Subject: driverless tow tractor for our hire fleet

We hire out warehouse equipment by the week. Customers now ask for a tow tractor that runs cart trains by itself, and that a person of up to 120 kg can also stand on and drive. Hired trucks get knocked about, so our fitters must be able to replace the outer parts at the depot with hand tools. We would take 150 a year.

It must tow 4,500 kg in up to four carts at 2 m/s, on dry indoor concrete with short 2 % slopes and 10 mm sills, for a mixed shift of eight hours on one charge. The full train must stop from top speed within 5 m on the level, and take bends of 3.5 m radius.

Our carts have drawbar eyes 80 mm across and 30 mm thick, for a 25 mm pin, 230 mm above the floor. Worn ones sit up to 20 mm high or low and 40 mm to one side. They can snatch with 15 kN. Coupling and uncoupling must work unattended within 20 s each, never press on a trapped hand with more than 100 N as they close, and release by hand with a flat battery.

Our 24 V, 375 Ah battery trays measure 754 x 300 x 555 mm high and weigh 300 kg. They roll in from the side, from tables 230 mm high.

For our tail lifts and customers' doors, keep it within 1,850 mm long, 1,100 mm wide, 2,300 mm high and 1,200 kg with battery. Alone, it must turn round in a 3.2 m aisle. It has to meet ISO 3691-4, with stop functions to PL d.

We aim to pay 60,000 euro a truck, and no more than 50,000 euro for tooling in all. We expect you to have a general fabrication and assembly shop, with suppliers for castings, forgings, mouldings, pressings, extrusions, machining, gears, sheet and plate work, printing and electronics.

The designer's answer:

**What the train asks of the tyre**

The truck comes to about 1,052 kg with its battery, so the whole train is 5,552 kg. At a rolling resistance of 2 %, it needs 5,552 × 9.81 × 0.02 = 1.09 kN. A 2 % slope doubles that to 2.2 kN for a short time. The hitch must also stand a 15 kN snatch.

A 250 mm drive tyre needs 1.09 kN × 0.125 m = 136 N m on the level and 272 N m on the slope. I set the drive at 150 N m rated and 400 N m peak, which is 3.2 kN at the tyre.

**Three wheels and a battery across the truck**

One steered drive wheel stands in front, 880 mm ahead of two free wheels on a 625 mm track. A four-wheeled truck of this size, with its inner front wheel at 45°, would turn about a point 880 + 312 = 1,192 mm from its middle. Its outer front corner would sweep 2.00 m and its outer side would start 1.68 m from that point, so turning round would take 3.68 m of aisle. With 90° of lock, the truck turns about the middle of its rear axle. Its front corner then sweeps 1.39 m, or 2.78 m across.

The battery lies across the truck. Lengthwise, it would add 754 - 300 = 454 mm and bring the length to about 2.1 m, past the limit.

Three wheels tip more easily than four. I estimate that a wheel lifts at 0.24 g sideways, so the safety controller limits speed by steering angle: to 0.15 g alone, and to 0.04 g and a 2.9 m radius when coupled. Two steel skids under the bumper, 20 mm off the floor, catch the truck at 3.4° of lean.

**Plate that also gives grip**

The frame is welded from laser-cut S235, mostly 15 mm thick. A frame folded from 6 mm sheet would save roughly 260 kg, but a tractor pulls with its weight. With about 60 % of the weight in front, the drive wheel carries about 6.3 kN, as a driver stands almost over the rear wheels. Peak pull at the hitch, 230 mm up, takes 3.2 × 230 / 880 = 0.8 kN off that, and so needs a grip of 3.2 / 5.5 = 0.58. The light frame would need about 0.8. Thick plate also stands knocks and needs no press tools. Windows in the bulkhead and base plate take out weight where it isn't needed.

**An upright motor that turns with its wheel**

A motor lying beside the wheel would reach 45 + 256 + 55 = 356 mm from the steering axis with its brake, before any gears. The frame is 385 mm from middle to inner face, which would leave 29 mm for those gears, the encoder and clearance. So the motor stands on the steering axis and swivels with the wheel.

Spur gears of 18 and 72 teeth and a bevel set of 11 and 55 give 4 × 5 = 20 to 1. The 24 V, 2.6 kW motor gives 8 N m, or 160 N m before losses. At 2 m/s the wheel turns at 153 rpm and the motor at 3,060 rpm.

The gear case is sand-cast ductile iron. At this volume a pattern and a core box should be affordable, though they aren't quoted yet, and a casting puts the oil bath, three bearing seats and the faces for lid and cover in one piece. Taper roller bearings carry both shafts, and shims set the gear mesh. The bevel set, motor, brake and bearings are bought.

The motor's leads stand in a loop between two clamps, one on the motor and one on the frame. For 180° of travel that avoids slip rings.

**Turning the wheel at a standstill**

Scrubbing the tyre takes about 0.8 × 6.3 kN × 25 mm = 126 N m. By hand, at grips 212 mm from the tiller's axis, that would be about 300 N on each. So the tiller only sends a signal, and a sprung roller centres it.

A 44 N m gearmotor drives a 95-tooth ring through 19 teeth: 220 N m before losses, taken as 200 N m, at about 75°/s. A bought crossed roller ring, 295 mm across and rated at 173 kN static, carries the drive unit. Two dowels stop the swivel 3° past its working range.

**Catching a worn drawbar**

A vee centres the 80 mm eye under the pin. The two lips stand 50 mm apart and have 30° ramps, which open the mouth by 20 mm on each side. A 30 mm eye can therefore be 10 + 20 = 30 mm off in height at the middle.

The pin is 25 mm, in tempered 42CrMo4. With the snatch at mid-gap and the lips' centres 75 mm apart, it bends with 15,000 × 75 / 4 / 1,534 = 183 MPa. Four M16 bolts share the pull at 3.75 kN each.

An actuator that drove the pin straight down could crush a hand with 900 N. Here it lifts the pin but lowers it only through a spring. The spring's 49 N and the pin's 1.4 kg make about 63 N. A sprung bolt locks the pin down, with 5 mm of overlap. With the bolt's knob pulled, a hand can lift the pin without power.

**A driver on board**

The floor is 6 mm plate on four rubber mounts. Two posts stop it after 3 mm, so that a jump doesn't land on the floor switch. If the driver hangs on the grips with 900 N, the 40 mm tiller shaft bends at its upper bearing with 900 × 503 / 6,283 = 72 MPa.

**Seeing and stopping**

One safety scanner looks through the bumper slot, one stands in each rear corner guard, and a fourth looks under the hitch. The navigation lidar tops the mast at 2,061 mm, above people's heads. Four stop buttons open both channels of the safety controller, which drops contactor, brake and hitch supply.

The spring-applied brake gives 20 × 20 = 400 N m at the wheel, or 3.2 kN. The train's energy of 11.1 kJ is then gone in 3.5 m.

**Knocks and the tooling budget**

Nose, hood and back pad are vacuum-formed ABS. An injection mould for an 800 mm nose could use up the tooling budget alone. The tiller head is printed nylon, and the grips are sand-cast aluminium. The bumper is laser-cut plate with bent 6 mm bands, each held by five button screws, so a bent band is changed from outside.

The side plates are welded into the frame, so 6 mm rub plates take their knocks: one along each sill and one on each pillar, each held by five countersunk screws. They weigh about 15 kg in all. The strips of side plate that they leave bare stand 6 mm behind them.

A bent post on a welded backrest would need a welder. So backrest and posts are a weldment of their own, held to the frame by four M12 bolts through sleeves in the posts. If the driver leans back with 900 N, 1,100 mm above the ground, the upper two bolts take 900 × 950 / 145 / 2 = 2.9 kN each.

**Building it and working on it**

The frame is welded and coated, then takes the bolted-on backrest and the drive plate, which is machined alone and bolted in. The drive unit is built on a bench and raised from below. Deck with tiller, rear wheels, hitch, electronics, battery, rub plates, mast, nose and bumper follow.

The battery rolls in on five rollers at 230 mm, and two retainers lift out by hand once a screw in each is undone. Without these screws, sills could shake a retainer out, and 300 kg could roll after it. Each M8 screw sits 15 mm deep in the rear bulkhead, so even a loose one needs 12 turns to come free. Reaching the motor from above is slow, because nose and electronics tray must come off before the deck, which then lifts with mast and tiller on it.

**Verdicts**

Three changes needed before release aren't in the model yet: a vee and ramps that yield, a screwed-on roof over the rear scanner, and more peak torque for starting against a sill.

- Size: met, at 1,656 x 970 x 2,061 mm, over screw heads and guards.
- Mass: not shown until weighed. I estimate 752 + 300 = 1,052 kg; the pieces as drawn may come to some 70 kg more, or 1,122 kg against 1,200.
- Towing 4,500 kg at 2 m/s: not shown on the level. If the carts roll at 2 %, it's 150 N m against 136, or 139 with a driver; their pull must be measured, and above about 2.1 % the truck needs a stronger motor. The 2 % slope uses peak torque, so only for short runs, and 2 m/s is missed there, as the computer caps the speed at 1.8 m/s. The buyer has yet to say whether that will do; if not, the brake must grow to about 24 N m.
- Eight hours: to be tested. 80 % of 9 kWh allows a mean of 900 W. Constant full pull, at about 135 A, would last little over two hours.
- Stopping within 5 m: 3.5 m plus about 0.6 m of reaction; to be tested, as a bend needs a grip of about 0.6. Down a 2 % slope the braking alone would take 5.3 m, so the computer caps the speed at 1.8 m/s on the slopes of its map: 4.3 + 0.5 = 4.8 m.
- Bends of 3.5 m: met, but at about 1.2 m/s. Full speed needs a radius of about 10 m. A coupled stop in a bend leaves only some 770 N on the inner rear wheel, an estimate to be tested.
- Aisle of 3.2 m: met, at 2.78 m.
- Sills of 10 mm: met for clearance, with 20 mm under the skids and 21 mm under the gear case. Missed from a standstill against one: the drive wheel needs about 6.3 kN × 49 mm + 1.09 kN × 115 mm = 434 N m, above its 400 N m peak. Before release, motor and inverter must give a peak of about 450 N m at the wheel; the grip of about 0.65 that this start needs is to be tested.
- Worn drawbars: met on paper with a rigid vee and ramps, for height at 30 mm against 20, and for side as an eye 40 mm off meets the vee 60 mm out, within its 110 mm; open once these yield, as 100 N on the vee pushes the eye sideways with at most 100 × tan 30° = 58 N. So the computer aims the truck at the eye by the rear camera, and little is left to push; to be tested with height and side together.
- Snatch of 15 kN: met at the pin, at 183 MPa against a yield strength of 750 MPa; welds to be tested.
- Coupling time: uncoupling met, 80 mm at 10 mm/s = 8 s. To couple, the pin must first rise and then fall, which takes 160 / 10 = 16 s; an actuator of 6 mm/s would need 26.7 s. That leaves 4 s to back on to the eye; whether that is enough, and whether 900 N frees a jammed pin, is to be tested.
- Closing force: met at the pin, about 63 N; missed at vee and ramps. As the truck backs up, a hand between eye and vee, or fingers round the eye as it meets the ramps, rely on the rear scanner, to be tested. Before release, vee and ramps must yield and stop the truck before they press with more than 100 N; their springs and switches, and a travel longer than the truck needs to stop, have to be worked out. Release without power: met with the drawbar slack, at the same 63 N; to be tested with it taut.
- Driver of 120 kg: floor mounts to be tested with all the weight on one.
- Battery and its tables: met, with 2 mm at each end of the tray; a screw locks each retainer, and how the two hold it in a bend is to be tested.
- Depot repairs: met for bumper, covers, guards and rub plates, which are all screwed on, and for the backrest, which comes off with its posts once its pad, its leads and the hitch actuator's bolt are out. A blow hard enough to bend a 15 mm side plate behind its rub plates still needs a welder; this miss stays open until the side plates' skirts bolt on or the buyer agrees to it. Missed for the roof over the rear scanner, which is welded to the rear plate; before release it must be screwed on.
- ISO 3691-4 and PL d: to be tested and assessed.
- Price and tooling: not costed; both need quotes for 150 a year before release. Plate work, formed covers, sand castings and bought motors and bearings serve them.

design.py (build123d, millimetres) builds the pieces and their assembly, and ends with product, the parts list, where each made piece names the folder of its shop programs. Its other words: bodies: what moves as one, the first standing still; joins: how the copies of a body hold; joints: a tree, each at 0 in the pose drawn; after: joints that move first; stops: copies that meet at the end of a range; couples: gears, screws, belts and cables; followers: pushed along until they touch; rolls: how it runs on the floor; springs: their two ends; cables: drawn only; order: each copy with the way it comes from, and how far; show: about six seconds of the product at work; along: threaded on before the wire is fixed; carries: the load of its use; yearly: how many are made in a year; spec: the ratings, loads, sizes and flows of such a product; drives: what moves each axis; tolerances: datums, sizes and fits that matter, by piece. Part 1 of 6:

FILE: design.py
"""Driverless stand-on tow tractor. x runs across, y from the bumper back to the hitch, z up; it drives toward -y."""
import functools
import math

from build123d import *


# ---------------------------------------------------------------- stock and screws
HEAVY, PLATE, MEDIUM, SHEET, THIN = 25, 15, 10, 6, 3
PITCH = {3: 0.5, 4: 0.7, 5: 0.8, 6: 1, 8: 1.25, 10: 1.5, 12: 1.75, 16: 2}
CLEAR = {3: 3.4, 4: 4.5, 5: 5.5, 6: 6.6, 8: 9, 10: 11, 12: 13.5, 16: 17.5}
FINE = 1.5  # pitch of the M30 lock nuts and the M12 oil plugs
BEND_R = 8  # inside radius in 6 mm sheet
TIGHT = 0.008  # on the radius of a k6 shaft or K7 housing
SNUG = 0.03  # off the diameter of an N7 bearing housing
TYRE_GRIP = 0.04  # over a rim's radius
SHIM = 0.5  # nominal; each is chosen on the bench, from 0.1 to 1
KEY_PLAY = 0.04  # a D10 keyway in a hub
SLIP = 0.02  # off the diameter of a shaft on which a hub slides
CIRCLIPS = {10: (9.6, 1, 1.8), 15: (14.3, 1, 1.85), 20: (19, 1.2, 2.6)}  # DIN 471 by shaft: groove, thickness, width of the ring


def pairs(*points):
    """Each point with its twin on the other side of the truck."""
    return [(s * p[0], *p[1:]) for p in points for s in (1, -1)]


def both(*half):
    """A closed outline from its +x half."""
    return [*half, *[(-x, y) for x, y in half[::-1]]]


def around(r, angles, centre=(0, 0)):
    """Points on a circle, at angles in degrees."""
    return [(centre[0] + r * math.cos(math.radians(a)), centre[1] + r * math.sin(math.radians(a))) for a in angles]


# ---------------------------------------------------------------- frame
HALF_W, GROUND = 400, 65
INNER = HALF_W - PLATE
FRONT_Y, SKIRT_TOP = 260, 265
PILLAR_Y, BAY_Y, BAY_END, REAR_Y = 573, 703, 1015, 1490
REAR_T = 16  # a diameter of thread for the hitch's bolts
BULKHEAD_Y, WELL_Y, REAR_IN = BAY_Y - PLATE, BAY_END + PLATE, REAR_Y - REAR_T
BAY_SILL, WELL_SILL, ARCH_TOP, ARCH_Y, REAR_FOOT, REAR_TOP = 228, 200, 245, 1345, 100, 330
DECK_TOP = 872
DECK_Z = DECK_TOP - PLATE
BASE_TOP = 165
CHEEK_X, RIB_X, RIB_Z = 260, 85, 770
PILLAR_HOLE, DECK_EDGE_R = (645, 782), 12
BEARER_W, BEARER_X = 50, INNER - 25  # the deck is bolted on, and comes off for work on the drive
DECK_SCREWS, RIB_SCREWS = pairs((BEARER_X, 595), (BEARER_X, 665)), pairs((RIB_X + PLATE / 2, 800), (RIB_X + PLATE / 2, 838))
BAY_WINDOW, BULKHEAD_WINDOWS = (-310, 310, 740, 980), [(-230, -75, 455, 735), (-225, 225, 245, 355)]  # they save weight, and the bay drains
BUMPER_BOLTS = pairs((210, 130), (210, 225))
NOSE_SCREWS = pairs((40, 287))
COVER_SCREWS = pairs((225, 548))
RUBS = {  # plates that take the knocks on the sides: middle, half length, foot, top and screws; each fits both sides
    "Sill rub plate": (928, 556, 105, 195, pairs((520, 130), (260, 180)) + [(0, 130)]),
    "Pillar rub plate": (638, 60, 200, 735, pairs((35, 230), (35, 705)) + [(0, 467)])}
LIMITER, FLANGE = {5: 7.5, 6: 9}, 1.5  # metal sleeves that keep screws from crushing a plastic cover, and their heads
WIDE_WAY, WAY, PLUG_WAY, LEAD_WAY, EYE_RISE = 50, 26, 20, 14, 35  # cable holes for a loom, a few leads, an M12 plug and a bare lead, and the height of a cable eye
BUMPER_WAY, POWER_WAY, CONTROL_WAY, SIGNAL_WAY = (-100, 200), (250, 820), (160, 820), (-150, 820)  # cable holes
DUCT, REAR_WAY = 40, (-130, 130)  # the rear leads run in a tube under the base plate
CHEEK_WAY, GUARD_WAY, POST_WAY_Z, SCREEN_WAY_Z = (380, 200), (290, 372), 620, 1010  # cable holes

# ---------------------------------------------------------------- drive unit, about the steering axis
AXIS_Y = 485
DRIVE_D, DRIVE_W, DRIVE_RIM = 250, 90, 200
AXLE_Z = DRIVE_D / 2
SPUR_M, MOTOR_TEETH, SPUR_TEETH = 2, 18, 72
BEVEL_M, BEVEL_TEETH, CROWN_TEETH, BEVEL_FACE, BEVEL_SHIFT = 3, 11, 55, 24, 0.4
STEER_M, RING_TEETH, STEER_TEETH = 3, 95, 19
BACKLASH = 0.1  # taken off each gear's teeth
LAY_X = SPUR_M * (MOTOR_TEETH + SPUR_TEETH) / 2
STEER_R = STEER_M * (RING_TEETH + STEER_TEETH) / 2
TAPERS = {"30204": (20, 47, 15.25, 14, 12), "30206": (30, 62, 17.25, 16, 14), "30207": (35, 72, 18.25, 17, 15)}  # bore, outside, width, cone, cup
HUB_FACE, OUTER_CONE, INNER_CONE, BOSS_FACE, COVER_FACE = 4, 14, 89, 87, 131  # along the wheel shaft
OUTER_SEAT, INNER_SEAT = OUTER_CONE + TAPERS["30207"][2], INNER_CONE - TAPERS["30207"][2]
CONE_BACK = OUTER_CONE + TAPERS["30207"][3]
CONE_GAP = INNER_CONE - TAPERS["30207"][3] - CONE_BACK  # a spacer and a shim fill it, so that the nut clamps cones and crown wheel solid
CROWN_END, SHAFT_END, FLANGE_FACE, WEB = 127, 138, -22, 14
SPLINE_M, SPLINE_TEETH, SPLINE_SHIFT = 1, 33, -0.1  # the crown wheel's involute spline, over which the inner cone passes
CROWN_PILOT, SPLINE_START, NECK_D, NECK_R = 93, 104, 30, 2  # the neck between them lets the hob run out
SPUR_SPLINE, RIB_PLAY = (6, 26, 30, 6), 0.07  # ISO 14: ribs, inner and outer diameter, width; the shaft's ribs are d10
CHAMBER_R, DRUM_R, SPIGOT, HUB_WAY_R, LAY_WAY_R = 87, 104, 8, 31, 26
CHAMBER_BACK, PAN_FOOT, PAN_FLOOR, CASE_TOP, PAN_R, PAN_RIM, POCKET_R, POCKET_FLOOR, DRAFT = 62, 256, 271, 303, 79, 100, 27, 266, 0.025
LAY_SEAT, SPUR_Z, SPUR_W, UPPER_CONE = 222, 274, 24, 305
LOWER_CONE, UPPER_SEAT = LAY_SEAT + TAPERS["30206"][2], UPPER_CONE + TAPERS["30204"][2]
LID_T = HEAVY - 0.5  # ground on both sides
LID_TOP = CASE_TOP + LID_T
LID_RECESS, LID_SINK, LID_THREAD, NOSE_D, NOSE_RING_Z = 90, 12, 16, 60, 317
SLEW_Z, SLEW_BORE, SLEW_D, SLEW_W, SLEW_SINK = 359, 160, 295, 35, 11
SLEW_TOP = SLEW_Z + SLEW_W
SLEW_SEAT, SEAT_DEPTH, SWIVEL_HOLE = SLEW_D + 0.2, 3, 244
DRIVE_Z = SLEW_TOP - SEAT_DEPTH
DRIVE_TOP = DRIVE_Z + HEAVY
RING_Z, RING_W = 332, 22
STEER_PINION_Z, STEER_PINION_L, STEER_KEY_L, SENSOR_PINION_Z, SENSOR_PINION_L, SENSOR_KEY_L = RING_Z - 1, 40, 36, RING_Z + 6, 30, 20
MOTOR_FLANGE, MOTOR_TOP, MOTOR_PAD, BRAKE_H = 15, 650, 84, 55
MOTOR_PINION_Z, MOTOR_PINION_W, MOTOR_KEY_L = 272, 28, 25
WHEEL_BOLTS = around(42, range(0, 360, 72))
COVER_BOLTS = around(96, [22.5 + 45 * k for k in range(8)])
DRAIN, FILLER = (0, -68), (158, 0)  # the oil stands up to the spur gears
LID_SCREWS = around(90, range(-135, 136, 45), (LAY_X, 0)) + [(-39, 0)]
LID_DOWELS, DOWEL_D, DOWEL_SINK = around(90, (67.5, -67.5), (LAY_X, 0)), 8, 12  # a round one and a diamond one
SWIVEL_BOLTS, MOTOR_BOLTS = around(92, (60, 90, 120, 240, 270, 300)), around(92, (30, 150, 210, 330))
STEER_ANGLE, SENSOR_ANGLE = 135, 60
SLEW_BOLTS = around(135, [a for a in range(15, 360, 30) if a != STEER_ANGLE])
BRAKE_SCREWS, ENCODER_SCREWS = around(66, (90, 210, 330)), pairs((42, 0))
TONGUE_SCREWS, TONGUE_PAD_W = pairs((45, 462), (45, 486)), 120
STEER_AT, SENSOR_AT = around(STEER_R, (STEER_ANGLE, SENSOR_ANGLE))
STEER_NOSE, DRIVE_BEARER_W, DRIVE_PLATE_SPAN = 42, 40, (-167, BULKHEAD_Y - AXIS_Y - 2)  # the drive plate is machined alone, and bolted on to two bearers
DRIVE_BEARER_X = CHEEK_X - DRIVE_BEARER_W / 2
DRIVE_PLATE_BOLTS, DRIVE_PLATE_HOLES = pairs(*[(DRIVE_BEARER_X, y) for y in (-147, 55, 165)]), pairs((DRIVE_BEARER_X, -115), (DRIVE_BEARER_X, 135))
STEER_SCREWS, SENSOR_SCREWS = around(50, range(0, 360, 90)), pairs((34, 0))
STEER_RANGE, STOP_R, STOP_D, TONGUE_Z, TONGUE_W = 90, 165, 20, 430, 24
MOTOR_STUDS, MOTOR_STUD_Z = [(98, y) for y in (-25, 0, 25)], 500
CLAMP_Z, CLAMP_H, CLAMP_BORE, CLAMP_SCREWS = 575, 36, 23, pairs((16.5, 0))
LOOP_X, LOOP_FOOT, LOOP_SPAN, LOOP_SCREWS, MOTOR_FAN_AT = 261, 200, (-130, 32), [(220, -100), (220, -40)], (-78, 540)  # the bracket of the fixed clamp and of the motor's fan
FAN, FAN_T, FAN_FLANGE, FAN_BORE, FAN_HUB, FAN_HOLES = 92, 25, 4, 88, 37, pairs((41.25, 41.25), (41.25, -41.25))
STOP_ANGLE = STEER_RANGE + 3 + math.degrees(math.asin((STOP_D + TONGUE_W) / 2 / STOP_R))
STEER_STOPS, STOP_SINK = around(STOP_R, (STOP_ANGLE - 90, -STOP_ANGLE - 90)), 20  # two dowels, pressed into the drive plate
STOP_HOLE = STOP_D - SNUG  # N7, a press fit for m6 dowels to ISO 2338

# ---------------------------------------------------------------- rear wheels, hitch, floor and battery
REAR_AXLE_Y, REAR_D, REAR_W, REAR_RIM = 1365, 210, 85, 165
WHEEL_PLATE_X, WHEEL_BOX_Y = 248, 1262
REAR_IN_FACE, REAR_BEARINGS, REAR_BEARING_W = 22, (24, 78), 16  # along the stub axle
AXLE_BOLTS = around(45, range(45, 360, 90))
HITCH_Y, HITCH_Z, HITCH_GAP, HITCH_R, HITCH_LIFT, HITCH_PIN = 1590, 230, 50, 63, 80, 25
HITCH_BOLTS = pairs((88, HITCH_Z - 50), (88, HITCH_Z + 50))
LIP_TOP = HITCH_Z + HITCH_GAP / 2 + HEAVY
PIN_Z = LIP_TOP + 2  # the actuator's end switch stops the pin's head short of the lip
PIN_HEAD_D, PIN_BORE, PIN_FLOOR, PIN_SLOT, PIN_SPRING, ROD_END = 36, 21, 45, 7, 125, 10  # the rod slides in the head and drives the pin down only through a spring
LATCH_Z, LATCH_GROOVE, LATCH_D, LATCH_LIFT = PIN_Z + 28, 16, 10, 8  # a sprung bolt lies in a groove of the head and locks the pin down; a solenoid draws it
LATCH_X, LATCH_NOSE, LATCH_L, LATCH_SCREWS = 34, 18, 55, pairs((28, 0))
RAMP_Y, RAMP_ANGLE, EYE_R, THROAT_ANGLE, THROAT_X = 28, 30, 40, 30, 110  # ramps and a vee lead the drawbar's eye under the pin
BARREL_L, EYE_SENSOR_AT, PIN_SENSOR_Z, TAB_X = 45, (0, -32), LIP_TOP + 14, -38
ROD_EYE_Z, ACTUATOR_SHUT, FORK = PIN_Z + PIN_FLOOR + PIN_SPRING + ROD_END, 105 + HITCH_LIFT, 21
ACTUATOR_Z = ROD_EYE_Z + ACTUATOR_SHUT + HITCH_LIFT
MOUNT_H, MOUNT_THREAD, WAVE = 20, 6, 0.5  # rubber mounts, and the wave washers on their screws
FLOOR_Z = BASE_TOP + MOUNT_H
FLOOR_MOUNTS, FLOOR_SWITCH_AT, FLOOR_WAY = pairs((300, 1075), (180, 1400)), (0, 1180), (REAR_WAY[0], 1235)
FLOOR_STOPS, FLOOR_TRAVEL = pairs((55, FLOOR_SWITCH_AT[1])), 3  # they take a jump before the switch does
FLOOR_LINE = both((INNER - 5, WELL_Y + 6), (INNER - 5, WHEEL_BOX_Y - 6), (WHEEL_PLATE_X - PLATE - 5, WHEEL_BOX_Y - 6), (WHEEL_PLATE_X - PLATE - 5, REAR_IN - 6))
BATTERY_L, BATTERY_W, BATTERY_Z, BATTERY_H = 754, 300, 230, 555
BAY_MID = (BAY_Y + BAY_END) / 2
ROLLER_D, ROLLERS = 50, range(-320, 321, 160)
RETAINER_TOP, RETAINER_END = 375, 1042
RETAINER_SCREW = (BAY_END + PLATE / 2, 340)  # it locks the retainer to the rear bulkhead's edge
SOCKET_AT, SHELF_TOP, SOCKET_L, SOCKET_W, SOCKET_H, SOCKET_LAP, POLE_PITCH = (172, 978), 832, 108, 70, 33, 34, 35  # the battery's connector lies on a shelf, so far in that its leads turn under the hood
SOCKET_SCREWS = [(SOCKET_AT[0] - 16 + s * 14.3, SOCKET_AT[1]) for s in (1, -1)]  # along the web between the poles
CELL_TOP, CELL_PITCH, POST_H = BATTERY_H - 28, (BATTERY_L - 30) / 6, 14
BATTERY_POSTS = [(2.5 * CELL_PITCH, y) for y in (28, -28)]  # plus and minus

# ---------------------------------------------------------------- bumper
BUMPER_TOP, BAND_FOOT, SLOT_Z, SLOT_TOP, SLOT_END = 330, 70, 143, 193, 170
BUMPER_LINE = [(268, 0), (HALF_W + 1 + SHEET, 200), (HALF_W + 1 + SHEET, 367)]
FACET = math.atan2(BUMPER_LINE[1][1], BUMPER_LINE[1][0] - BUMPER_LINE[0][0])
LOW_SHELF_Z, TOP_SHELF_Z = 80, BUMPER_TOP - SHEET - PLATE
BAND_PITCH, FACET_SCREW = 246, 206
BAND_SCREWS = [((x, 0), (0, -1)) for x in (-BAND_PITCH, 0, BAND_PITCH)] + [
    ((s * (BUMPER_LINE[0][0] + FACET_SCREW * math.cos(FACET)), FACET_SCREW * math.sin(FACET)), (s * math.sin(FACET), -math.cos(FACET))) for s in (1, -1)]
BUMPER_LID_SCREWS = pairs((40, 70), (72, 220))
SCANNER_Y, PORT_Z, WEB_X = 100, 281, 150
SCANNER_SCREWS, CAMERA_SCREWS = pairs((40, 100), (40, 150)), pairs((26, 26))
SKIDS, SKID_Z = pairs((190, 95)), 20  # they catch the truck if it leans by 3.4 degrees

# ---------------------------------------------------------------- nose, hood and backrest
NOSE_Y, NOSE_REAR, NOSE_FOOT, NOSE_WALL = 252, 570, 267, 4.4
NOSE_BOW_R, NOSE_BOW_END, NOSE_CORNER_R, NOSE_DRAFT = 1000, 285, 150, 3
NOSE_LEAN, NOSE_TUCK, NOSE_LIP, NOSE_EDGE, NOSE_TOP = 0.04, 12, 22, 22, 882
NOSE_BROW, NOSE_BROW_RAMP, NOSE_SILL = [(180, 670), (232, 736), (370, 746)], [(180, 40), (232, 18)], (333, 395)
NOSE_PANEL_EDGE, NOSE_PANEL_RAMP = [(330, 226), (444, 298), (556, 338), (660, 360), (750, 364)], 28
NOSE_PANEL_DEPTH = [(170, 24), (230, 20), (370, 16)]
NOSE_RISE = 1.2  # degrees of draft on the top
NOSE_CROWN = [(y, NOSE_TOP + (y - NOSE_REAR) * math.tan(math.radians(NOSE_RISE))) for y in (250, 470, 750)]
NOSE_SEAT = NOSE_TOP - 0.3  # under the heads of the top screws' sleeves
NOSE_SHOULDER = [(270, 788), (425, 860), *NOSE_CROWN[1:]]
NOSE_COLLAR_FOOT = [(0, 832), (90, 820), (140, 790)]
NOSE_COLLAR = [(0, 0, 272, 0, 274), (50, 47, 273, 38, 276), (100, 92, 279, 72, 283), (160, 128, 305, 104, 304), (260, 165, 355, 134, 348),
               (400, 200, 430, 162, 425), (500, 222, 495, 180, 495), (700, 235, 690, 190, 690)]  # along the outline: foot x, y and rim x, y
NOSE_ROWS = [245, 260, *range(272, 345, 12), *range(356, 620, 17), *range(624, 761, 8)]
NOSE_STATIONS = [*range(0, 440, 11), 442, 458, 478, 502, 530, 558, 586, 614, 642, 670]
NOSE_OPENING, NOSE_OPENING_R = [(62, 290), (102, 318), (142, 412), (162, 495), (162, 600)], 30
BADGE_W, BADGE_H, BADGE_Z, BADGE_SLANT, BADGE_SINK, BADGE_T = 232, 32, 706, 0.3, 5, 3.5
STOP_AT, STOP_FIX, STOP_FLOOR = pairs((305, 522)), pairs((20, 27), (20, -27)), 2.5
TRAY_Z = DECK_TOP + MOUNT_H
TRAY_TOP = TRAY_Z + SHEET
HOOD_X, HOOD_Y, HOOD_END, HOOD_TOP, HOOD_WALL, HOOD_RIM = 345, 715, 990, 1058, 3.2, 16
HOOD_CROWN, HOOD_SHOULDER_R, HOOD_EDGE_R, HOOD_FRONT_IN, HOOD_REAR_IN = 300, 100, 24, 12, 30
HOOD_SLOPE = math.atan2(HOOD_X - HOOD_CROWN, HOOD_TOP - TRAY_TOP)
HOOD_BACK_T = HOOD_WALL * math.cos(math.atan2(HOOD_REAR_IN, HOOD_TOP - TRAY_TOP))
HOOD_SCREWS = pairs((180, HOOD_Y - 8), (180, HOOD_END + 8))
HOOD_FAN_AT, VENT_D = (-150, 74), 10  # a fan blows in at the rear, over the computer
VENTS = [(x, z) for x in range(0, 221, 20) for z in (98, 114, 130)]
GRILLE = around(25, range(0, 360, 30), HOOD_FAN_AT) + around(38, range(0, 360, 20), HOOD_FAN_AT)
KEY_AT = (HOOD_X - 42 * math.tan(HOOD_SLOPE), 860, TRAY_TOP + 42)
KEY_WAY, KEY_NOTCH = (math.cos(HOOD_SLOPE), 0, math.sin(HOOD_SLOPE)), 11.35
TRAY_MOUNTS, TRAY_WAY = pairs((225, 682), (225, BAY_END + PLATE / 2)), (-25, 795)
ENTRY_W, ENTRY_L, ENTRY_T, ENTRY_PITCH, ENTRY_SCREWS = 60, 104, 8, 14, pairs((22, 60), (22, -60))  # the sealed entry keeps the battery's gas out of the hood
PAD_X, PAD_Y, PAD_FOOT, PAD_EDGE, PAD_TOP, PAD_WALL, PAD_DRAFT, PAD_GAP = 392, 1430, 255, 1277, 1324, 4.2, 4, 0.5
BACK_Y = REAR_Y - SHEET
SCOOP_WIDTH = [(975, 125), (1075, 195), (1290, 250)]
SCOOP_DEPTH = [(980, 0), (1068, 42), (1180, 30), (1290, 0)]
PAD_BLOCKS = pairs((280, 420), (280, 1150))
UPRIGHT, UPRIGHT_X, UPRIGHT_FOOT, UPRIGHT_TOP, POST_TOP = 40, 345, 150, 1250, 1700  # behind the backrest
BACKREST_BOLTS, POST_SLEEVE = pairs((UPRIGHT_X, 185), (UPRIGHT_X, 295)), 22  # the bolts hold the posts to the rear plate, through sleeves that keep the tubes from being crushed
REAR_STOP_AT, REAR_HEAD_Z, REAR_HEAD_SCREWS, REAR_HEAD_DIP = (1566, 958), 1532, pairs((8, 22), (8, -22)), 55
JUNCTION_AT, STRAP_AT, BACK_EYE = (-190, 480), (-250, 125), (285, 800)
TAIL_AT, TAIL_FOOT, TAIL_TOP, TAIL_W, TAIL_SCREWS, TAIL_LEAD = (205, 1540), 130, 215, 104, pairs((28, 0)), (0, -24)  # the rear scanner looks under the hitch
GUARD_AT, GUARD_R, GUARD_RINGS, GUARD_TOP = (425, 1366), 60, (313, 378), 416
GUARD_SPINE_X, GUARD_SPINE_W, GUARD_POST_D, GUARD_SCANNER_SCREWS = 351, 42, 12, (345, 400)
GUARD_SCREWS = [((WHEEL_PLATE_X + INNER) / 2 + s * 32, y) for s in (1, -1) for y in (1392, 1416)]
PAD_WAYS = pairs((GUARD_SPINE_X, GUARD_WAY[1]))  # the side scanners' leads go straight back into the backrest

# ---------------------------------------------------------------- mast and tiller
MAST_W, MAST_D, MAST_WALL, MAST_Y, HEIGHT, LIDAR_H = 80, 60, 6, 328, 2061, 72
MAST_Z, MAST_TOP, MAST_FRONT = DECK_TOP + MEDIUM, HEIGHT - LIDAR_H - MEDIUM, MAST_Y - MAST_D / 2
MAST_BOLTS, LIDAR_SCREWS = pairs((62, 345), (62, 425)), [(0, 42), (0, -42)]
BRACKET_W, BRACKET_SCREWS = MAST_W + 2 * THIN, [(MAST_Y - 12, 1315), (MAST_Y - 12, 1505)]
LAMP_Z, LAMP_PITCH, POD_AT, POD_TILT, DISPLAY_Z = 1237, 56, (180, 1385), 15, 1605
LAMP_Y, LAMP_DIP, LAMP_SWING, LAMP_INSERTS = 203, 20, 6, [(53, -10), (53, 13)]  # its spot lies 3.2 m ahead of the bumper; a slot for the upper screw gives 2.3 to 4.8 m
LAMP_PLACE = Pos(0, LAMP_Y, LAMP_Z) * Rot(LAMP_DIP, 0, 0)
LAMP_SCREWS, LAMP_EDGE = ([tuple((LAMP_PLACE * Pos(0, *p)).position)[1:] for p in points] for points in (LAMP_INSERTS, [(43, 40), (43, -24), (70, -24)]))
POD_SCREWS, DEPTH_SCREWS = [(212, 1372), (212, 1402)], [(240, 1452), (240, 1500)]
DISPLAY_SCREWS, MAST_WAYS = (DISPLAY_Z - 45, DISPLAY_Z + 45), (1385, 1345, DISPLAY_Z)
LAMP_WAY = (240, 1372)
SCREEN_TILT, SCREEN_W, SCREEN_H, SCREEN_DEEP, SCREEN_X = 56, 186, 192, 45, -248
SCREEN_PLANE = Plane((0, 335, 1061), x_dir=(1, 0, 0), z_dir=(0, -math.sin(math.radians(SCREEN_TILT)), math.cos(math.radians(SCREEN_TILT))))
VESA = [(SCREEN_X + a * 37.5, SCREEN_H / 2 + b * 37.5) for a in (1, -1) for b in (1, -1)]  # VESA 75
ARM_SCREWS = [(-4, 22), (22, 22)]
TILLER_Y, TILLER_RANGE, PEDESTAL_TOP, COLUMN_D, COLUMN_BORE, COLUMN_Z, COLUMN_TOP = 515, 60, 990, 76, 64, 1005, 1437
TILLER_BEARINGS, TILLER_ARM_Z, TILLER_END = (875, 972), 815, 790
TILLER_D, TILLER_RACE, TILLER_RACE_W, TILLER_SHOULDER, TILLER_FILLET = 40, 68, 15, 48, 1  # bearings 6008
PEDESTAL_SCREWS = around(57, range(45, 360, 90))
TILLER_PIN_R, TILLER_PIN_D, TILLER_ARM_W, TILLER_ARM_L = 58, 20, 20, 62
TILLER_PIN_ANGLE = TILLER_RANGE + 0.3 + math.degrees(math.asin((TILLER_PIN_D + TILLER_ARM_W) / 2 / TILLER_PIN_R))
CAM_R, CAM_OFFSET, CAM_ROLLER_D = 30, 16, 16  # two round lobes on the arm make a notch; a sprung roller in it centres the tiller with 1.5 N m
CAM_ROLLER_AT = (0, -math.sqrt((CAM_R + CAM_ROLLER_D / 2) ** 2 - CAM_OFFSET ** 2))
LEVER_AT, LEVER_TOP, SPRING_X, SPRING_Y = (-62, -42), TILLER_ARM_Z - 2, 45, -98  # the roller's lever, and its spring's two posts
LEVER_Z, SPRING_Z = LEVER_TOP - MEDIUM, (LEVER_TOP + DECK_Z) / 2
SPRING_D, SPRING_WIRE, POST_NECK = 14, 2, 6
SPRING_EYE = POST_NECK / 2 + SPRING_WIRE  # from a post's axis to the end of the hook round it
SPRING_LENGTH = 2 * (SPRING_X + SPRING_EYE)
HALL_D, HALL_FLAT, HALL_END, HALL_H = 10, 4, RIB_Z + 6, 10  # the shaft's D end slides into the sensor's rotor and keys it
HALL_SET_R, HALL_SET_Z = (HALL_D - SLIP) / 2 + 6, HALL_H + 4.5  # a set screw in the rotor's collar takes up the play
BRIDGE_HOLE, BRIDGE_WASHER = 10, 3  # the bridge floats by 2 mm, so that the shaft centres the sensor before the screws are tightened
BRIDGE_SCREWS, HALL_SCREWS = pairs((RIB_X + PLATE / 2, TILLER_Y - 14), (RIB_X + PLATE / 2, TILLER_Y + 14)), pairs((24, 0))
HEAD_Z, HEAD_TOP, HEAD_W, HEAD_D, THROTTLE_Z = 1303, 1440, 96, 92, 1493
GRIP_D, GRIP_LINE, GRIP_SCREWS = 30, [(84, THROTTLE_Z + 2), (212, 1478), (212, 1392), (100, 1357)], pairs((11, 1314), (11, 1422))
GRIP_PAD_W, GRIP_PAD_TOP, SWITCH_SCREW_Z = 40, 1433, 1408  # each grip is screwed to a steel pad on the column; the head is only a cover
GRIP_FLANGE, SPIGOT_R, COLUMN_WAY_Z, TILLER_WAY = 15, COLUMN_BORE / 2 - 0.3, 1125, (-45, 620)

# ---------------------------------------------------------------- electrics: width, depth, height, place
EAR = 7
TRAY_UNITS = {"Computer": (190, 160, 70, (-185, 822)), "Ethernet switch": (110, 50, 48, (-20, 930)), "Radio": (70, 50, 34, (-265, 942)),
              "Safety controller": (90, 100, 85, (85, 790)), "Converter": (120, 78, 40, (235, 775))}
PANEL_UNITS = {"Contactor": (56, 90, 70, (318, 705)), "Main fuse": (84, 100, 38, (200, 705)), "Steering inverter": (130, 110, 50, (45, 640)), "Traction inverter": (170, 130, 60, (265, 565))}
PANEL_BOX = (-60, 378, 470, 765)  # it lies on bare metal with heat paste, so that the bulkhead is the inverters' heat sink
PANEL_SCREWS = [(-46, 484), (-46, 751), (145, 484), (145, 642), (364, 484), (364, 642)]
HORN, JUNCTION, FLOOR_SWITCH = (70, 70, 40, (-300, 640)), (120, 100, 55, JUNCTION_AT), (44, 30, 16, FLOOR_SWITCH_AT)
UNITS = {**TRAY_UNITS, **PANEL_UNITS, "Horn": HORN, "Junction box": JUNCTION, "Floor switch": FLOOR_SWITCH}
SOCKETS = {  # for each side of a unit that has sockets: the way that it faces, columns and rows
    "Computer": [((1, 0), 6, 1)], "Ethernet switch": [((0, -1), 5, 2)], "Radio": [((1, 0), 1, 1)], "Safety controller": [((-1, 0), 4, 4)], "Converter": [((0, 1), 4, 1)], "Contactor": [((0, 1), 1, 1)],
    "Steering inverter": [((0, 1), 5, 1), ((0, -1), 1, 1)], "Traction inverter": [((-1, 0), 3, 1)], "Horn": [((0, 1), 1, 1)], "Junction box": [((0, -1), 5, 2), ((0, 1), 5, 1)], "Floor switch": [((0, 1), 1, 1)]}
STUD_D, STUD_H, STUDS = 8, 12, {"Contactor": {"in": (-14, -20), "out": (14, -20)}, "Traction inverter": {"B+": (67, 40), "B-": (25, 40), "U": (-58, -48), "V": (-22, -48), "W": (14, -48)},
                                "Main fuse": {"battery": (28, 35), "main": (28, -35), "control": (0, 35), "key": (0, -35), "steering in": (-28, -35), "steering": (-28, 35)}}
BOARD_W, BOARD_D, BOARD_T, BOARD_AT, STANDOFF = 170, 100, 1.6, (140, 908), 10
BOARD_PLUGS = {"J1": (48, -41), "J2": (-7, 41), "J3": (-68, -41), "J4": (-46, -41), "J5": (-24, -41), "J6": (-66, 41), "J7": (21, 41), "J8": (54, 38), "J9": (-2, -41)}
BOARD_HOLES = [(a * (BOARD_W / 2 - 5), b * (BOARD_D / 2 - 5)) for a in (1, -1) for b in (1, -1)] + [(16, -22), (-33, -13.5)]  # two posts among the fuses take the push of a finger


def ears(unit):
    """The fixing holes of a boxed unit: two on a small one, four on a large one."""
    w, d, _, (x, y) = unit
    return [(x + s * (w / 2 + 8), y + v) for s in (1, -1) for v in ((0,) if w * d < 9500 else (d / 2 - 12, 12 - d / 2))]


def shifted(points, by):
    return [(p[0] + by[0], p[1] + by[1]) for p in points]


def spaced(count, pitch):
    return [pitch * (k - (count - 1) / 2) for k in range(count)]


def sockets(name):
    """The sockets of a boxed unit, row by row from its base, each with z pointing out."""
    w, d, h, _ = UNITS[name]
    return [Plane((u * w / 2 + abs(v) * across, v * d / 2 + abs(u) * across, (h + EAR) / 2 + up), x_dir=(v, -u, 0), z_dir=(u, v, 0)).location
            for (u, v), columns, rows in SOCKETS.get(name, ()) for up in spaced(rows, 18) for across in spaced(columns, 20)]


# ================================================================ modelling helpers
LOW = (Align.CENTER, Align.CENTER, Align.MIN)


def aim(point, way):
    """A place whose z points along way."""
    return Plane(Vector(point), z_dir=Vector(way)).location


def holes(points, d):
    """Holes right through the part in hand, along z."""
    with Locations(*points):
        Hole(d / 2)


def bore(point, way, d, depth):
    with Locations(aim(point, way)):
        Cylinder(d / 2, depth, align=LOW, mode=Mode.SUBTRACT)


def lead_in(point, way, d):
    """A 1 mm chamfer at the mouth of a bore."""
    with Locations(aim(point, way)):
        Cone(d / 2 + 1, d / 2, 1, align=LOW, mode=Mode.SUBTRACT)


def tapped(point, way, d, depth):
    """A blind thread, with its tap drill three pitches deeper."""
    bore(point, way, d, depth)
    bore(point, way, round(d - PITCH[d] + 0.01, 1), depth + 3 * PITCH[d])


def countersunk(points, z, d):
    """Seats of ISO 10642 screws in the face at z."""
    with Locations(*[(*p, z) for p in points]):
        CounterSinkHole(CLEAR[d] / 2, 1.12 * d, counter_sink_angle=90)


def block(x, y, z, mode=Mode.ADD):
    """A box between the limits x, y and z."""
    with Locations((min(x), min(y), min(z))):
        Box(abs(x[1] - x[0]), abs(y[1] - y[0]), abs(z[1] - z[0]), align=Align.MIN, mode=mode)


def drum(d, z0, z1, at=(0, 0), mode=Mode.ADD):
    with Locations((*at, z0)):
        Cylinder(d / 2, z1 - z0, align=LOW, mode=mode)


def outline(points, r=0, plane=Plane.XY):
    """A sketch of straight lines, its corners rounded by r."""
    with BuildSketch(plane) as sketch:
        Polygon(*points, align=None)
        if r:
            fillet(sketch.vertices(), r)
    return sketch.sketch


def lighten(x0, x1, y0, y1):
    """A round-cornered opening in a frame plate."""
    extrude(outline([(x0, y0), (x1, y0), (x1, y1), (x0, y1)], 40), amount=PLATE, mode=Mode.SUBTRACT)


def turned(*points):
    """Revolves a half section (radius, z) about z in the part in hand."""
    revolve(outline(points, plane=Plane.XZ), axis=Axis.Z)


def folded(points, t, r, plane=Plane.XY):
    """The section of a bent sheet: one face runs through the points, the metal lies to their left."""
    line = [Vector(p) for p in points]
    ways = [(b - a).normalized() for a, b in zip(line, line[1:])]
    left = [Vector(-w.Y, w.X) for w in ways]
    other = [line[0] + left[0] * t, *[p + (a + b) * (t / (1 + a.dot(b))) for p, a, b in zip(line[1:], left, left[1:])], line[-1] + left[-1] * t]
    with BuildSketch(plane) as sketch:
        Polygon(*[(p.X, p.Y) for p in line + other[::-1]], align=None)
        for k, (a, b) in enumerate(zip(ways, ways[1:]), 1):
            for corner, radius in zip((line[k], other[k]), (r + t, r) if a.cross(b).Z > 0 else (r, r + t)):
                fillet(sketch.vertices().sort_by_distance(corner)[0], radius)
    return sketch.sketch


def flank(m, teeth, shift=0.0, backlash=BACKLASH):
    """One flank of a 20 degree involute tooth as (radius, half angle), from the base or root circle to the tip."""
    angle, r = math.radians(20), m * teeth / 2
    base, tip, root = r * math.cos(angle), r + m * (1 + shift), r - m * (1.25 - shift)
    involute = lambda a: math.tan(a) - a
    half = (m * (math.pi / 2 + 2 * shift * math.tan(angle)) - backlash) / (2 * r) + involute(angle)
    low = max(base, root)
    return root, [(q, half - involute(math.acos(base / q))) for q in (low + (tip - low) * (k / 5) ** 1.5 for k in range(6))]


def gear_outline(m, teeth, z, shift=0.0, backlash=BACKLASH):
    """A spur gear's outline at height z, with a tooth on +x."""
    root, side = flank(m, teeth, shift, backlash)
    spot = lambda r, a: Vector(r * math.cos(a), r * math.sin(a), z)
    edges, step = [], 2 * math.pi / teeth
    for a in (k * step for k in range(teeth)):
        for s in (-1, 1):
            edges.append(Edge.make_spline([spot(r, a + s * h) for r, h in side]))
            if side[0][0] > root:
                edges.append(Edge.make_line(spot(root, a + s * side[0][1]), spot(side[0][0], a + s * side[0][1])))
        edges.append(Edge.make_three_point_arc(*[spot(side[-1][0], a + s * side[-1][1]) for s in (-1, 0, 1)]))
        edges.append(Edge.make_three_point_arc(*[spot(root, b) for b in (a + side[0][1], a + step / 2, a + step - side[0][1])]))
    return Face(Wire(edges))


def bevel_teeth(teeth, mate, shift):
    """The teeth of a bevel gear whose apex is the origin and which lies along +z, and the corners of its root cone."""
    cone, length = math.atan2(teeth, mate), BEVEL_M * math.hypot(teeth, mate) / 2
    virtual = teeth / math.cos(cone)
    root, side = flank(BEVEL_M, virtual, shift, 3 * BACKLASH)
    side = [(root - 1, side[0][1]), *side]
    along_cone, out = Vector(math.sin(cone), 0, math.cos(cone)), Vector(math.cos(cone), 0, -math.sin(cone))
    spot = lambda r, a: along_cone * length + out * (r * math.cos(a) - BEVEL_M * virtual / 2) + Vector(0, r * math.sin(a), 0)
    heel = [spot(r, -h) for r, h in side] + [spot(r, h) for r, h in side[::-1]]
    toe = 1 - BEVEL_FACE / length
    tooth = Solid.make_loft([Wire.make_polygon([p * f for p in heel]) for f in (1, toe)], ruled=True)
    corner = spot(root, 0)
    return [tooth.rotate(Axis.Z, 360 * k / teeth) for k in range(teeth)], [(corner.X * f, corner.Z * f) for f in (toe - 0.005, 1.005)]


def keyway(d, w, depth, z0, z1, way=1):
    """A hub's keyway to DIN 6885, on +x or the other way."""
    block((0, way * (d / 2 + depth)), (-(w + KEY_PLAY) / 2, (w + KEY_PLAY) / 2), (z0, z1), Mode.SUBTRACT)


def key_seat(d, w, depth, z, length, way=1):
    """A shaft's round-ended keyway to DIN 6885 about z, on +x or the other way."""
    with BuildSketch(Plane.YZ.offset(way * (d / 2 - depth))) as slot:
        with Locations((0, z)):
            SlotOverall(length, w, rotation=90)
    extrude(slot.sketch, amount=way * (depth + 1), mode=Mode.SUBTRACT)


def spline_ribs(across, w, z):
    """The ribs of the spur gear's straight-sided spline, as a sketch at height z."""
    with BuildSketch(Plane.XY.offset(z)) as ribs:
        with PolarLocations(0, SPUR_SPLINE[0] // 2, angular_range=180):
            Rectangle(across, w)
    return ribs.sketch


def clipped_end(d, z):
    """The half section of a shaft's lower end, with the groove of a circlip under a hub at z."""
    groove, t, _ = CIRCLIPS[d]
    r, end = (d - SLIP) / 2, z - t - 1.9
    return [(0, end), (r - 0.3, end), (r, end + 0.3), (r, z - t - 0.1), (groove / 2, z - t - 0.1), (groove / 2, z), (r, z)]


def ease(v, a, b):
    """0 at a, 1 at b, in a straight ramp between."""
    return min(max((v - a) / (b - a), 0), 1)


def along(table, v):
    """The second column of a table at the value v of its first."""
    return table[0][1] + sum((q - p) * ease(v, a, b) for (a, p), (b, q) in zip(table, table[1:]))


def whole_net(half):
    """The columns of control points of a symmetric skin from those of its +x half, blended across."""
    columns = [[Vector(-p.X, p.Y, p.Z) for p in column] for column in half[:0:-1]] + half
    return [[(a + b * 4 + c) / 6 for a, b, c in zip(*columns[k - 1:k + 2])] for k in range(1, len(columns) - 1)]


def skin(net, wall=0.0):
    """A smooth face lofted through the B-splines of a net's columns, or the face that lies wall behind it."""
    n, near = len(net[0]), lambda row, k: (row[max(k - 1, 0)], row[min(k + 1, len(row) - 1)])
    knots, curves = [0] * 3 + list(range(n - 2)) + [n - 3] * 3, []
    for i, column in enumerate(net):
        left, right = near(net, i)
        runs = [(b - a).normalized() for a, b in zip(column, column[1:])]
        inward = [(runs[max(k - 1, 0)] + runs[min(k, n - 2)]).cross(right[k] - left[k]).normalized() for k in range(n)]
        points = [p + inward[k] * (wall * (3 - max(inward[k].dot(q) for q in near(inward, k))) / 2) for k, p in enumerate(column)]  # deeper at corners, which the curve cuts
        curves.append(Wire([Edge.make_bspline(points, knots, 3)]))
    return Shell.make_loft(curves).face()


def behind(face, solid):
    """The rear part of a solid that a skin cuts through."""
    return max(solid.split(face, Keep.ALL), key=lambda part: part.center().Y)


# ================================================================ frame: laser-cut plate, MAG welded
def make_side_plate():
    with BuildPart() as plate:
        extrude(outline([(FRONT_Y, GROUND), (1290, GROUND), (1400, REAR_FOOT), (REAR_Y, REAR_FOOT), (REAR_Y, ARCH_TOP), (ARCH_Y, ARCH_TOP), (1315, 225), (1298, WELL_SILL),
                         (RETAINER_END + 3, WELL_SILL), (RETAINER_END + 3, BAY_SILL), (BAY_Y, BAY_SILL), (BAY_Y, DECK_Z), (PILLAR_Y, DECK_Z), (PILLAR_Y, SKIRT_TOP), (FRONT_Y, SKIRT_TOP)]), amount=PLATE)
        with BuildSketch():
            with Locations(PILLAR_HOLE):
                SlotOverall(82, 56, rotation=90)  # lifting eye
        extrude(amount=PLATE, mode=Mode.SUBTRACT)
        for middle, _, _, _, points in RUBS.values():
            holes(shifted(points, (middle, 0)), 6)
    return plate.part


def make_front_plate():
    with BuildPart() as plate:
        extrude(outline(both((INNER, GROUND), (INNER, SKIRT_TOP), (58, SKIRT_TOP), (58, 302))), amount=PLATE)
        holes(BUMPER_BOLTS, 12)
        holes(NOSE_SCREWS, 6)
        holes([BUMPER_WAY], WIDE_WAY)
    return plate.part


def make_cheek():
    with BuildPart() as plate:
        extrude(outline([(FRONT_Y + PLATE, GROUND), (BULKHEAD_Y, GROUND), (BULKHEAD_Y, DRIVE_Z), (340, DRIVE_Z), (340, SKIRT_TOP), (FRONT_Y + PLATE, SKIRT_TOP)]), amount=PLATE)
        holes([CHEEK_WAY], WIDE_WAY)
    return plate.part


def make_front_bulkhead():
    with BuildPart() as plate:
        extrude(outline(both((INNER, GROUND), (INNER, DECK_Z))), amount=PLATE)
        holes([POWER_WAY, CONTROL_WAY, SIGNAL_WAY], WIDE_WAY)
        holes(RIB_SCREWS, CLEAR[8])
        holes([REAR_WAY], WAY)
        holes(PANEL_SCREWS, 8)
        holes(ears(HORN), 5)
        for limits in BULKHEAD_WINDOWS:
            lighten(*limits)
    return plate.part


def make_rear_bulkhead():
    with BuildPart() as plate:
        extrude(outline(both((INNER, BASE_TOP), (INNER, 790), (350, 790), (350, DECK_TOP))), amount=PLATE)
        for x, _ in TRAY_MOUNTS[2:]:
            tapped((x, DECK_TOP, PLATE / 2), (0, -1, 0), 6, 20)
        for s in (1, -1):
            tapped((s * INNER, RETAINER_SCREW[1], PLATE / 2), (-s, 0, 0), 8, 18)
    return plate.part


def make_base_plate():
    with BuildPart() as plate:
        extrude(outline(both((INNER, BAY_Y), (INNER, WHEEL_BOX_Y), (WHEEL_PLATE_X - PLATE, WHEEL_BOX_Y), (WHEEL_PLATE_X - PLATE, REAR_IN))), amount=PLATE)
        holes(FLOOR_MOUNTS, 6)
        holes(ears(FLOOR_SWITCH), 5)
        holes([FLOOR_WAY], WAY)
        lighten(*BAY_WINDOW)
    return plate.part


def make_drive_plate():
    with BuildPart() as plate:
        extrude(outline(both(*[(CHEEK_X - 2, y) for y in DRIVE_PLATE_SPAN]), 12), amount=HEAVY)
        holes([(0, 0)], SWIVEL_HOLE)
        drum(SLEW_SEAT, 0, SEAT_DEPTH, mode=Mode.SUBTRACT)  # seat of the slewing ring
        holes(SLEW_BOLTS, CLEAR[10])
        holes(DRIVE_PLATE_BOLTS, CLEAR[12])
        holes(DRIVE_PLATE_HOLES, CLEAR[8])  # jig holes
        holes([STEER_AT, SENSOR_AT], STEER_NOSE)
        holes(STEER_STOPS, STOP_HOLE)
        holes(shifted(STEER_SCREWS, STEER_AT) + LOOP_SCREWS, 8)
        holes(shifted(SENSOR_SCREWS, SENSOR_AT), 5)
    return plate.part


def make_drive_bearer():
    with BuildPart() as plate:
        extrude(outline(both((DRIVE_BEARER_W / 2, DRIVE_PLATE_SPAN[0]), (DRIVE_BEARER_W / 2, BULKHEAD_Y - AXIS_Y))), amount=HEAVY)
        holes([(0, y) for _, y in DRIVE_PLATE_BOLTS[::2]], 12)
    return plate.part


def make_deck():
    with BuildPart() as plate:
        tongue = [(x - 4, y + 3) for x, y in NOSE_OPENING[:4]]
        extrude(outline(both(*tongue, (362, tongue[-1][1]), (362, PILLAR_Y), (HALF_W, PILLAR_Y), (HALF_W, BAY_Y))), amount=PLATE)
        fillet([edge for edge in plate.edges().group_by(Axis.Z)[-1] if abs(edge.center().X) > HALF_W - 1], DECK_EDGE_R)
        countersunk(DECK_SCREWS, PLATE, 10)
        holes([(0, TILLER_Y)], TILLER_SHOULDER + 4)
        holes([(0, MAST_Y)], WIDE_WAY)
        holes([TILLER_WAY, *STOP_AT], WAY)
        holes(MAST_BOLTS, 10)
        holes(shifted(PEDESTAL_SCREWS, (0, TILLER_Y)), 8)
        holes(COVER_SCREWS + TRAY_MOUNTS[:2], 6)
    return plate.part


def make_deck_rib():
    with BuildPart() as plate:
        extrude(outline([(365, DECK_Z), (365, DECK_Z - 25), (470, RIB_Z), (BULKHEAD_Y, RIB_Z), (BULKHEAD_Y, DECK_Z)]), amount=PLATE)
        for _, y in BRIDGE_SCREWS[::2]:
            tapped((y, RIB_Z, PLATE / 2), (0, 1, 0), 6, 12)
        for _, z in RIB_SCREWS[::2]:
            tapped((BULKHEAD_Y, z, PLATE / 2), (-1, 0, 0), 8, 18)
    return plate.part


def make_deck_bearer():
    with BuildPart() as plate:
        extrude(outline(both((BEARER_W / 2, PILLAR_Y + 2), (BEARER_W / 2, BULKHEAD_Y))), amount=HEAVY)
        holes([(0, y) for _, y in DECK_SCREWS[::2]], 10)
    return plate.part


def make_socket_shelf():
    with BuildPart() as plate:
        extrude(outline(both((45, -SOCKET_W / 2), (45, BAY_END - SOCKET_AT[1]))), amount=MEDIUM)
        holes(shifted(SOCKET_SCREWS, (-SOCKET_AT[0], -SOCKET_AT[1])), 6)
    return plate.part


def make_cable_duct():
    with BuildPart() as tube:
        box_tube(DUCT, DUCT, THIN, REAR_IN - BAY_Y)
        bore((0, DUCT / 2, REAR_IN - FLOOR_WAY[1]), (0, -1, 0), 24, THIN)  # the floor switch's lead
    return tube.part


def make_roller_rail():
    axle = BATTERY_Z - ROLLER_D / 2
    with BuildPart() as plate:
        with BuildSketch():
            Polygon(*both((BATTERY_L / 2, BASE_TOP), (BATTERY_L / 2, axle + 12)), align=None)
            with Locations(*[(x, axle + 22.5) for x in ROLLERS]):
                SlotOverall(60, 15.4, rotation=90, mode=Mode.SUBTRACT)
        extrude(amount=PLATE)
    return plate.part


def make_wheel_plate():
    with BuildPart() as plate:
        with BuildSketch():
            Polygon((WHEEL_BOX_Y, 55), (REAR_IN, 55), (REAR_IN, ARCH_TOP), (ARCH_Y, ARCH_TOP), (WHEEL_BOX_Y, BASE_TOP + SHEET), align=None)
            with Locations((REAR_AXLE_Y, REAR_D / 2 - 40)):
                SlotOverall(120, 40.3, rotation=90, mode=Mode.SUBTRACT)  # the stub axle's spigot bears on its end
        extrude(amount=PLATE)
        holes(shifted(AXLE_BOLTS, (REAR_AXLE_Y, REAR_D / 2)), CLEAR[10])
    return plate.part


def make_wheel_cover():
    width = INNER - WHEEL_PLATE_X
    with BuildPart() as cover:
        line = [(REAR_IN, ARCH_TOP), (ARCH_Y, ARCH_TOP), (WHEEL_BOX_Y - 4, BASE_TOP + SHEET), (WHEEL_BOX_Y - 50, BASE_TOP + SHEET)]
        extrude(folded(line, SHEET, BEND_R, Plane.YZ), amount=width)
        holes([(x - WHEEL_PLATE_X, y) for x, y in GUARD_SCREWS], 6)
    return cover.part


def make_rear_plate():
    with BuildPart() as plate:
        extrude(outline(both((INNER, REAR_FOOT), (INNER, REAR_TOP))), amount=REAR_T)
        holes(HITCH_BOLTS, 16)
        holes(BACKREST_BOLTS, 12)
        holes([REAR_WAY], WAY)
        holes([STRAP_AT], 6)
    return plate.part


def make_rub_plate(name):
    _, half, foot, top, points = RUBS[name]
    with BuildPart() as plate:
        extrude(outline(both((half, foot), (half, top)), 6), amount=SHEET)
        countersunk(points, SHEET, 6)
    return plate.part


def make_cable_eye():
    with BuildPart() as eye:
        with BuildSketch():
            Circle(WAY / 2 + PLATE)
            Rectangle(WAY + 2 * PLATE, EYE_RISE, align=(Align.CENTER, Align.MIN))
        extrude(amount=PLATE)
        holes([(0, 0)], WAY)
    return eye.part

def make_floor_stop():
    with BuildPart() as post:
        Cylinder(STOP_D / 2, MOUNT_H - FLOOR_TRAVEL, align=LOW)
    return post.part


def make_tiller_stop():
    with BuildPart() as pin:
        Cylinder(TILLER_PIN_D / 2, DECK_Z - TILLER_ARM_Z, align=LOW)
    return pin.part


def make_spring_post():
    low, high = (DECK_Z - SPRING_Z + s * (SPRING_D / 2 + 0.2) for s in (-1, 1))
    with BuildPart() as post:
        turned((0, 0), (5, 0), (5, low), (POST_NECK / 2, low), (POST_NECK / 2, high), (5, high), (5, high + 2.5), (4.5, high + 3), (0, high + 3))
    return post.part


def make_lever_post():
    with BuildPart() as post:
        turned(*clipped_end(10, 0), ((10 - SLIP) / 2, MEDIUM + 0.2), (10, MEDIUM + 0.2), (10, DECK_Z - LEVER_Z), (0, DECK_Z - LEVER_Z))
    return post.part


# ================================================================ backrest
def arch(half, foot, edge, top, r, plane=Plane.XY):
    """The backrest's outline: upright sides under a shallow arch."""
    with BuildSketch(plane) as sketch:
        with BuildLine():
            Polyline((-half, edge), (-half, foot), (half, foot), (half, edge))
            ThreePointArc((half, edge), (0, top), (-half, edge))
        make_face()
        fillet(sketch.vertices().group_by(Axis.Y)[-1], r)
    return sketch.sketch


def make_backrest_plate():
    with BuildPart() as plate:
        extrude(arch(PAD_X - 1, REAR_TOP + 1, PAD_EDGE - 1, PAD_TOP - 1, 28), amount=SHEET)
        holes(PAD_BLOCKS, CLEAR[6])
        holes(ears(JUNCTION), 5)
        holes(pairs(GUARD_WAY), PLUG_WAY)
    return plate.part


def pad_body(inset, past=0):
    """The backrest pad as a solid, inset by a wall or not; it runs on past its foot and its rim."""
    net = whole_net([[Vector(x, PAD_Y - 3 + along(SCOOP_DEPTH, z) * ease(along(SCOOP_WIDTH, z) - x, 0, 60), z) for z in range(920, 1380, 20)] for x in range(0, 340, 20)])
    rim = arch(PAD_X, PAD_FOOT - 50, PAD_EDGE, PAD_TOP, 30, Plane.XZ.offset(-BACK_Y - past)).face()
    if inset:
        rim = offset(rim, past * math.tan(math.radians(PAD_DRAFT)) - inset, kind=Kind.INTERSECTION, mode=Mode.PRIVATE).face()
    with BuildPart() as pad:
        add(Solid.extrude_taper(rim, (0, PAD_Y + inset - BACK_Y - past, 0), PAD_DRAFT))
        fillet(pad.faces().sort_by(Axis.Y)[0].edges(), 20 - inset)
        room = Solid.make_box(560, 120, 380, Plane((-280, PAD_Y - 50, 940)))
        add(min(room.split(skin(net, inset), Keep.ALL), key=lambda part: part.center().Y), mode=Mode.SUBTRACT)  # the scoop for the rider's back
    return pad.part


def make_backrest_pad():
    with BuildPart() as pad:
        add(pad_body(0))
        add(pad_body(PAD_WALL, 5), mode=Mode.SUBTRACT)
        split(bisect_by=Plane.XY.offset(PAD_FOOT))
        split(bisect_by=Plane.XZ.offset(PAD_GAP - BACK_Y))  # the blocks bear on the plate, the rim stands clear
        for x, z in PAD_WAYS:
            bore((x, PAD_Y, z), (0, 1, 0), PLUG_WAY, PAD_WALL + 1)
    return pad.part


def make_pad_block():
    length = BACK_Y - PAD_Y - PAD_WALL
    with BuildPart() as post:
        turned((0, 0), (20, 0), (20, length - 1), (19, length), (0, length))
        tapped((0, 0, length), (0, 0, -1), 6, 18)
    return post.part


def box_tube(w, d, wall, length):
    """A length of hollow section along z, in the part in hand."""
    with BuildSketch() as section:
        RectangleRounded(w, d, 2 * wall)
        RectangleRounded(w - 2 * wall, d - 2 * wall, wall, mode=Mode.SUBTRACT)
    extrude(section.sketch, amount=length)


def sleeve_holes():
    """The ways through a post for the sleeves of its bolts."""
    for _, z in BACKREST_BOLTS[::2]:
        bore((0, UPRIGHT / 2, z - UPRIGHT_FOOT), (0, -1, 0), POST_SLEEVE, UPRIGHT)


def make_post_sleeve():
    with BuildPart() as tube:
        Cylinder(POST_SLEEVE / 2, UPRIGHT, align=LOW)
        holes([(0, 0)], CLEAR[12])
    return tube.part


def make_upright():
    with BuildPart() as tube:
        box_tube(UPRIGHT, UPRIGHT, THIN, UPRIGHT_TOP - UPRIGHT_FOOT)
        sleeve_holes()
    return tube.part


def make_rear_post():
    with BuildPart() as tube:
        box_tube(UPRIGHT, UPRIGHT, THIN, POST_TOP - UPRIGHT_FOOT)
        sleeve_holes()
        for x, z in shifted(REAR_HEAD_SCREWS, (0, REAR_HEAD_Z - UPRIGHT_FOOT)):
            bore((x, UPRIGHT / 2, z), (0, -1, 0), CLEAR[4], THIN)
            bore((x, -UPRIGHT / 2, z), (0, 1, 0), 8, THIN)  # the screw's head passes
        for z in (REAR_HEAD_Z, POST_WAY_Z):
            bore((0, UPRIGHT / 2, z - UPRIGHT_FOOT), (0, -1, 0), PLUG_WAY, THIN)
    return tube.part


def make_post_cap():
    with BuildPart() as cap:
        Cylinder(38, SHEET, align=LOW)
        holes([(0, 0)], PLUG_WAY)
        holes(pairs((30, 0)), 5)
    return cap.part


def make_stop_bracket():
    with BuildPart() as plate:
        extrude(outline([(-70, -34), (34, -34), (34, 34), (-70, 34)], 5), amount=SHEET)
        holes([(y, x) for x, y in STOP_FIX], 4)
        holes([(0, 0)], LEAD_WAY)
    return plate.part
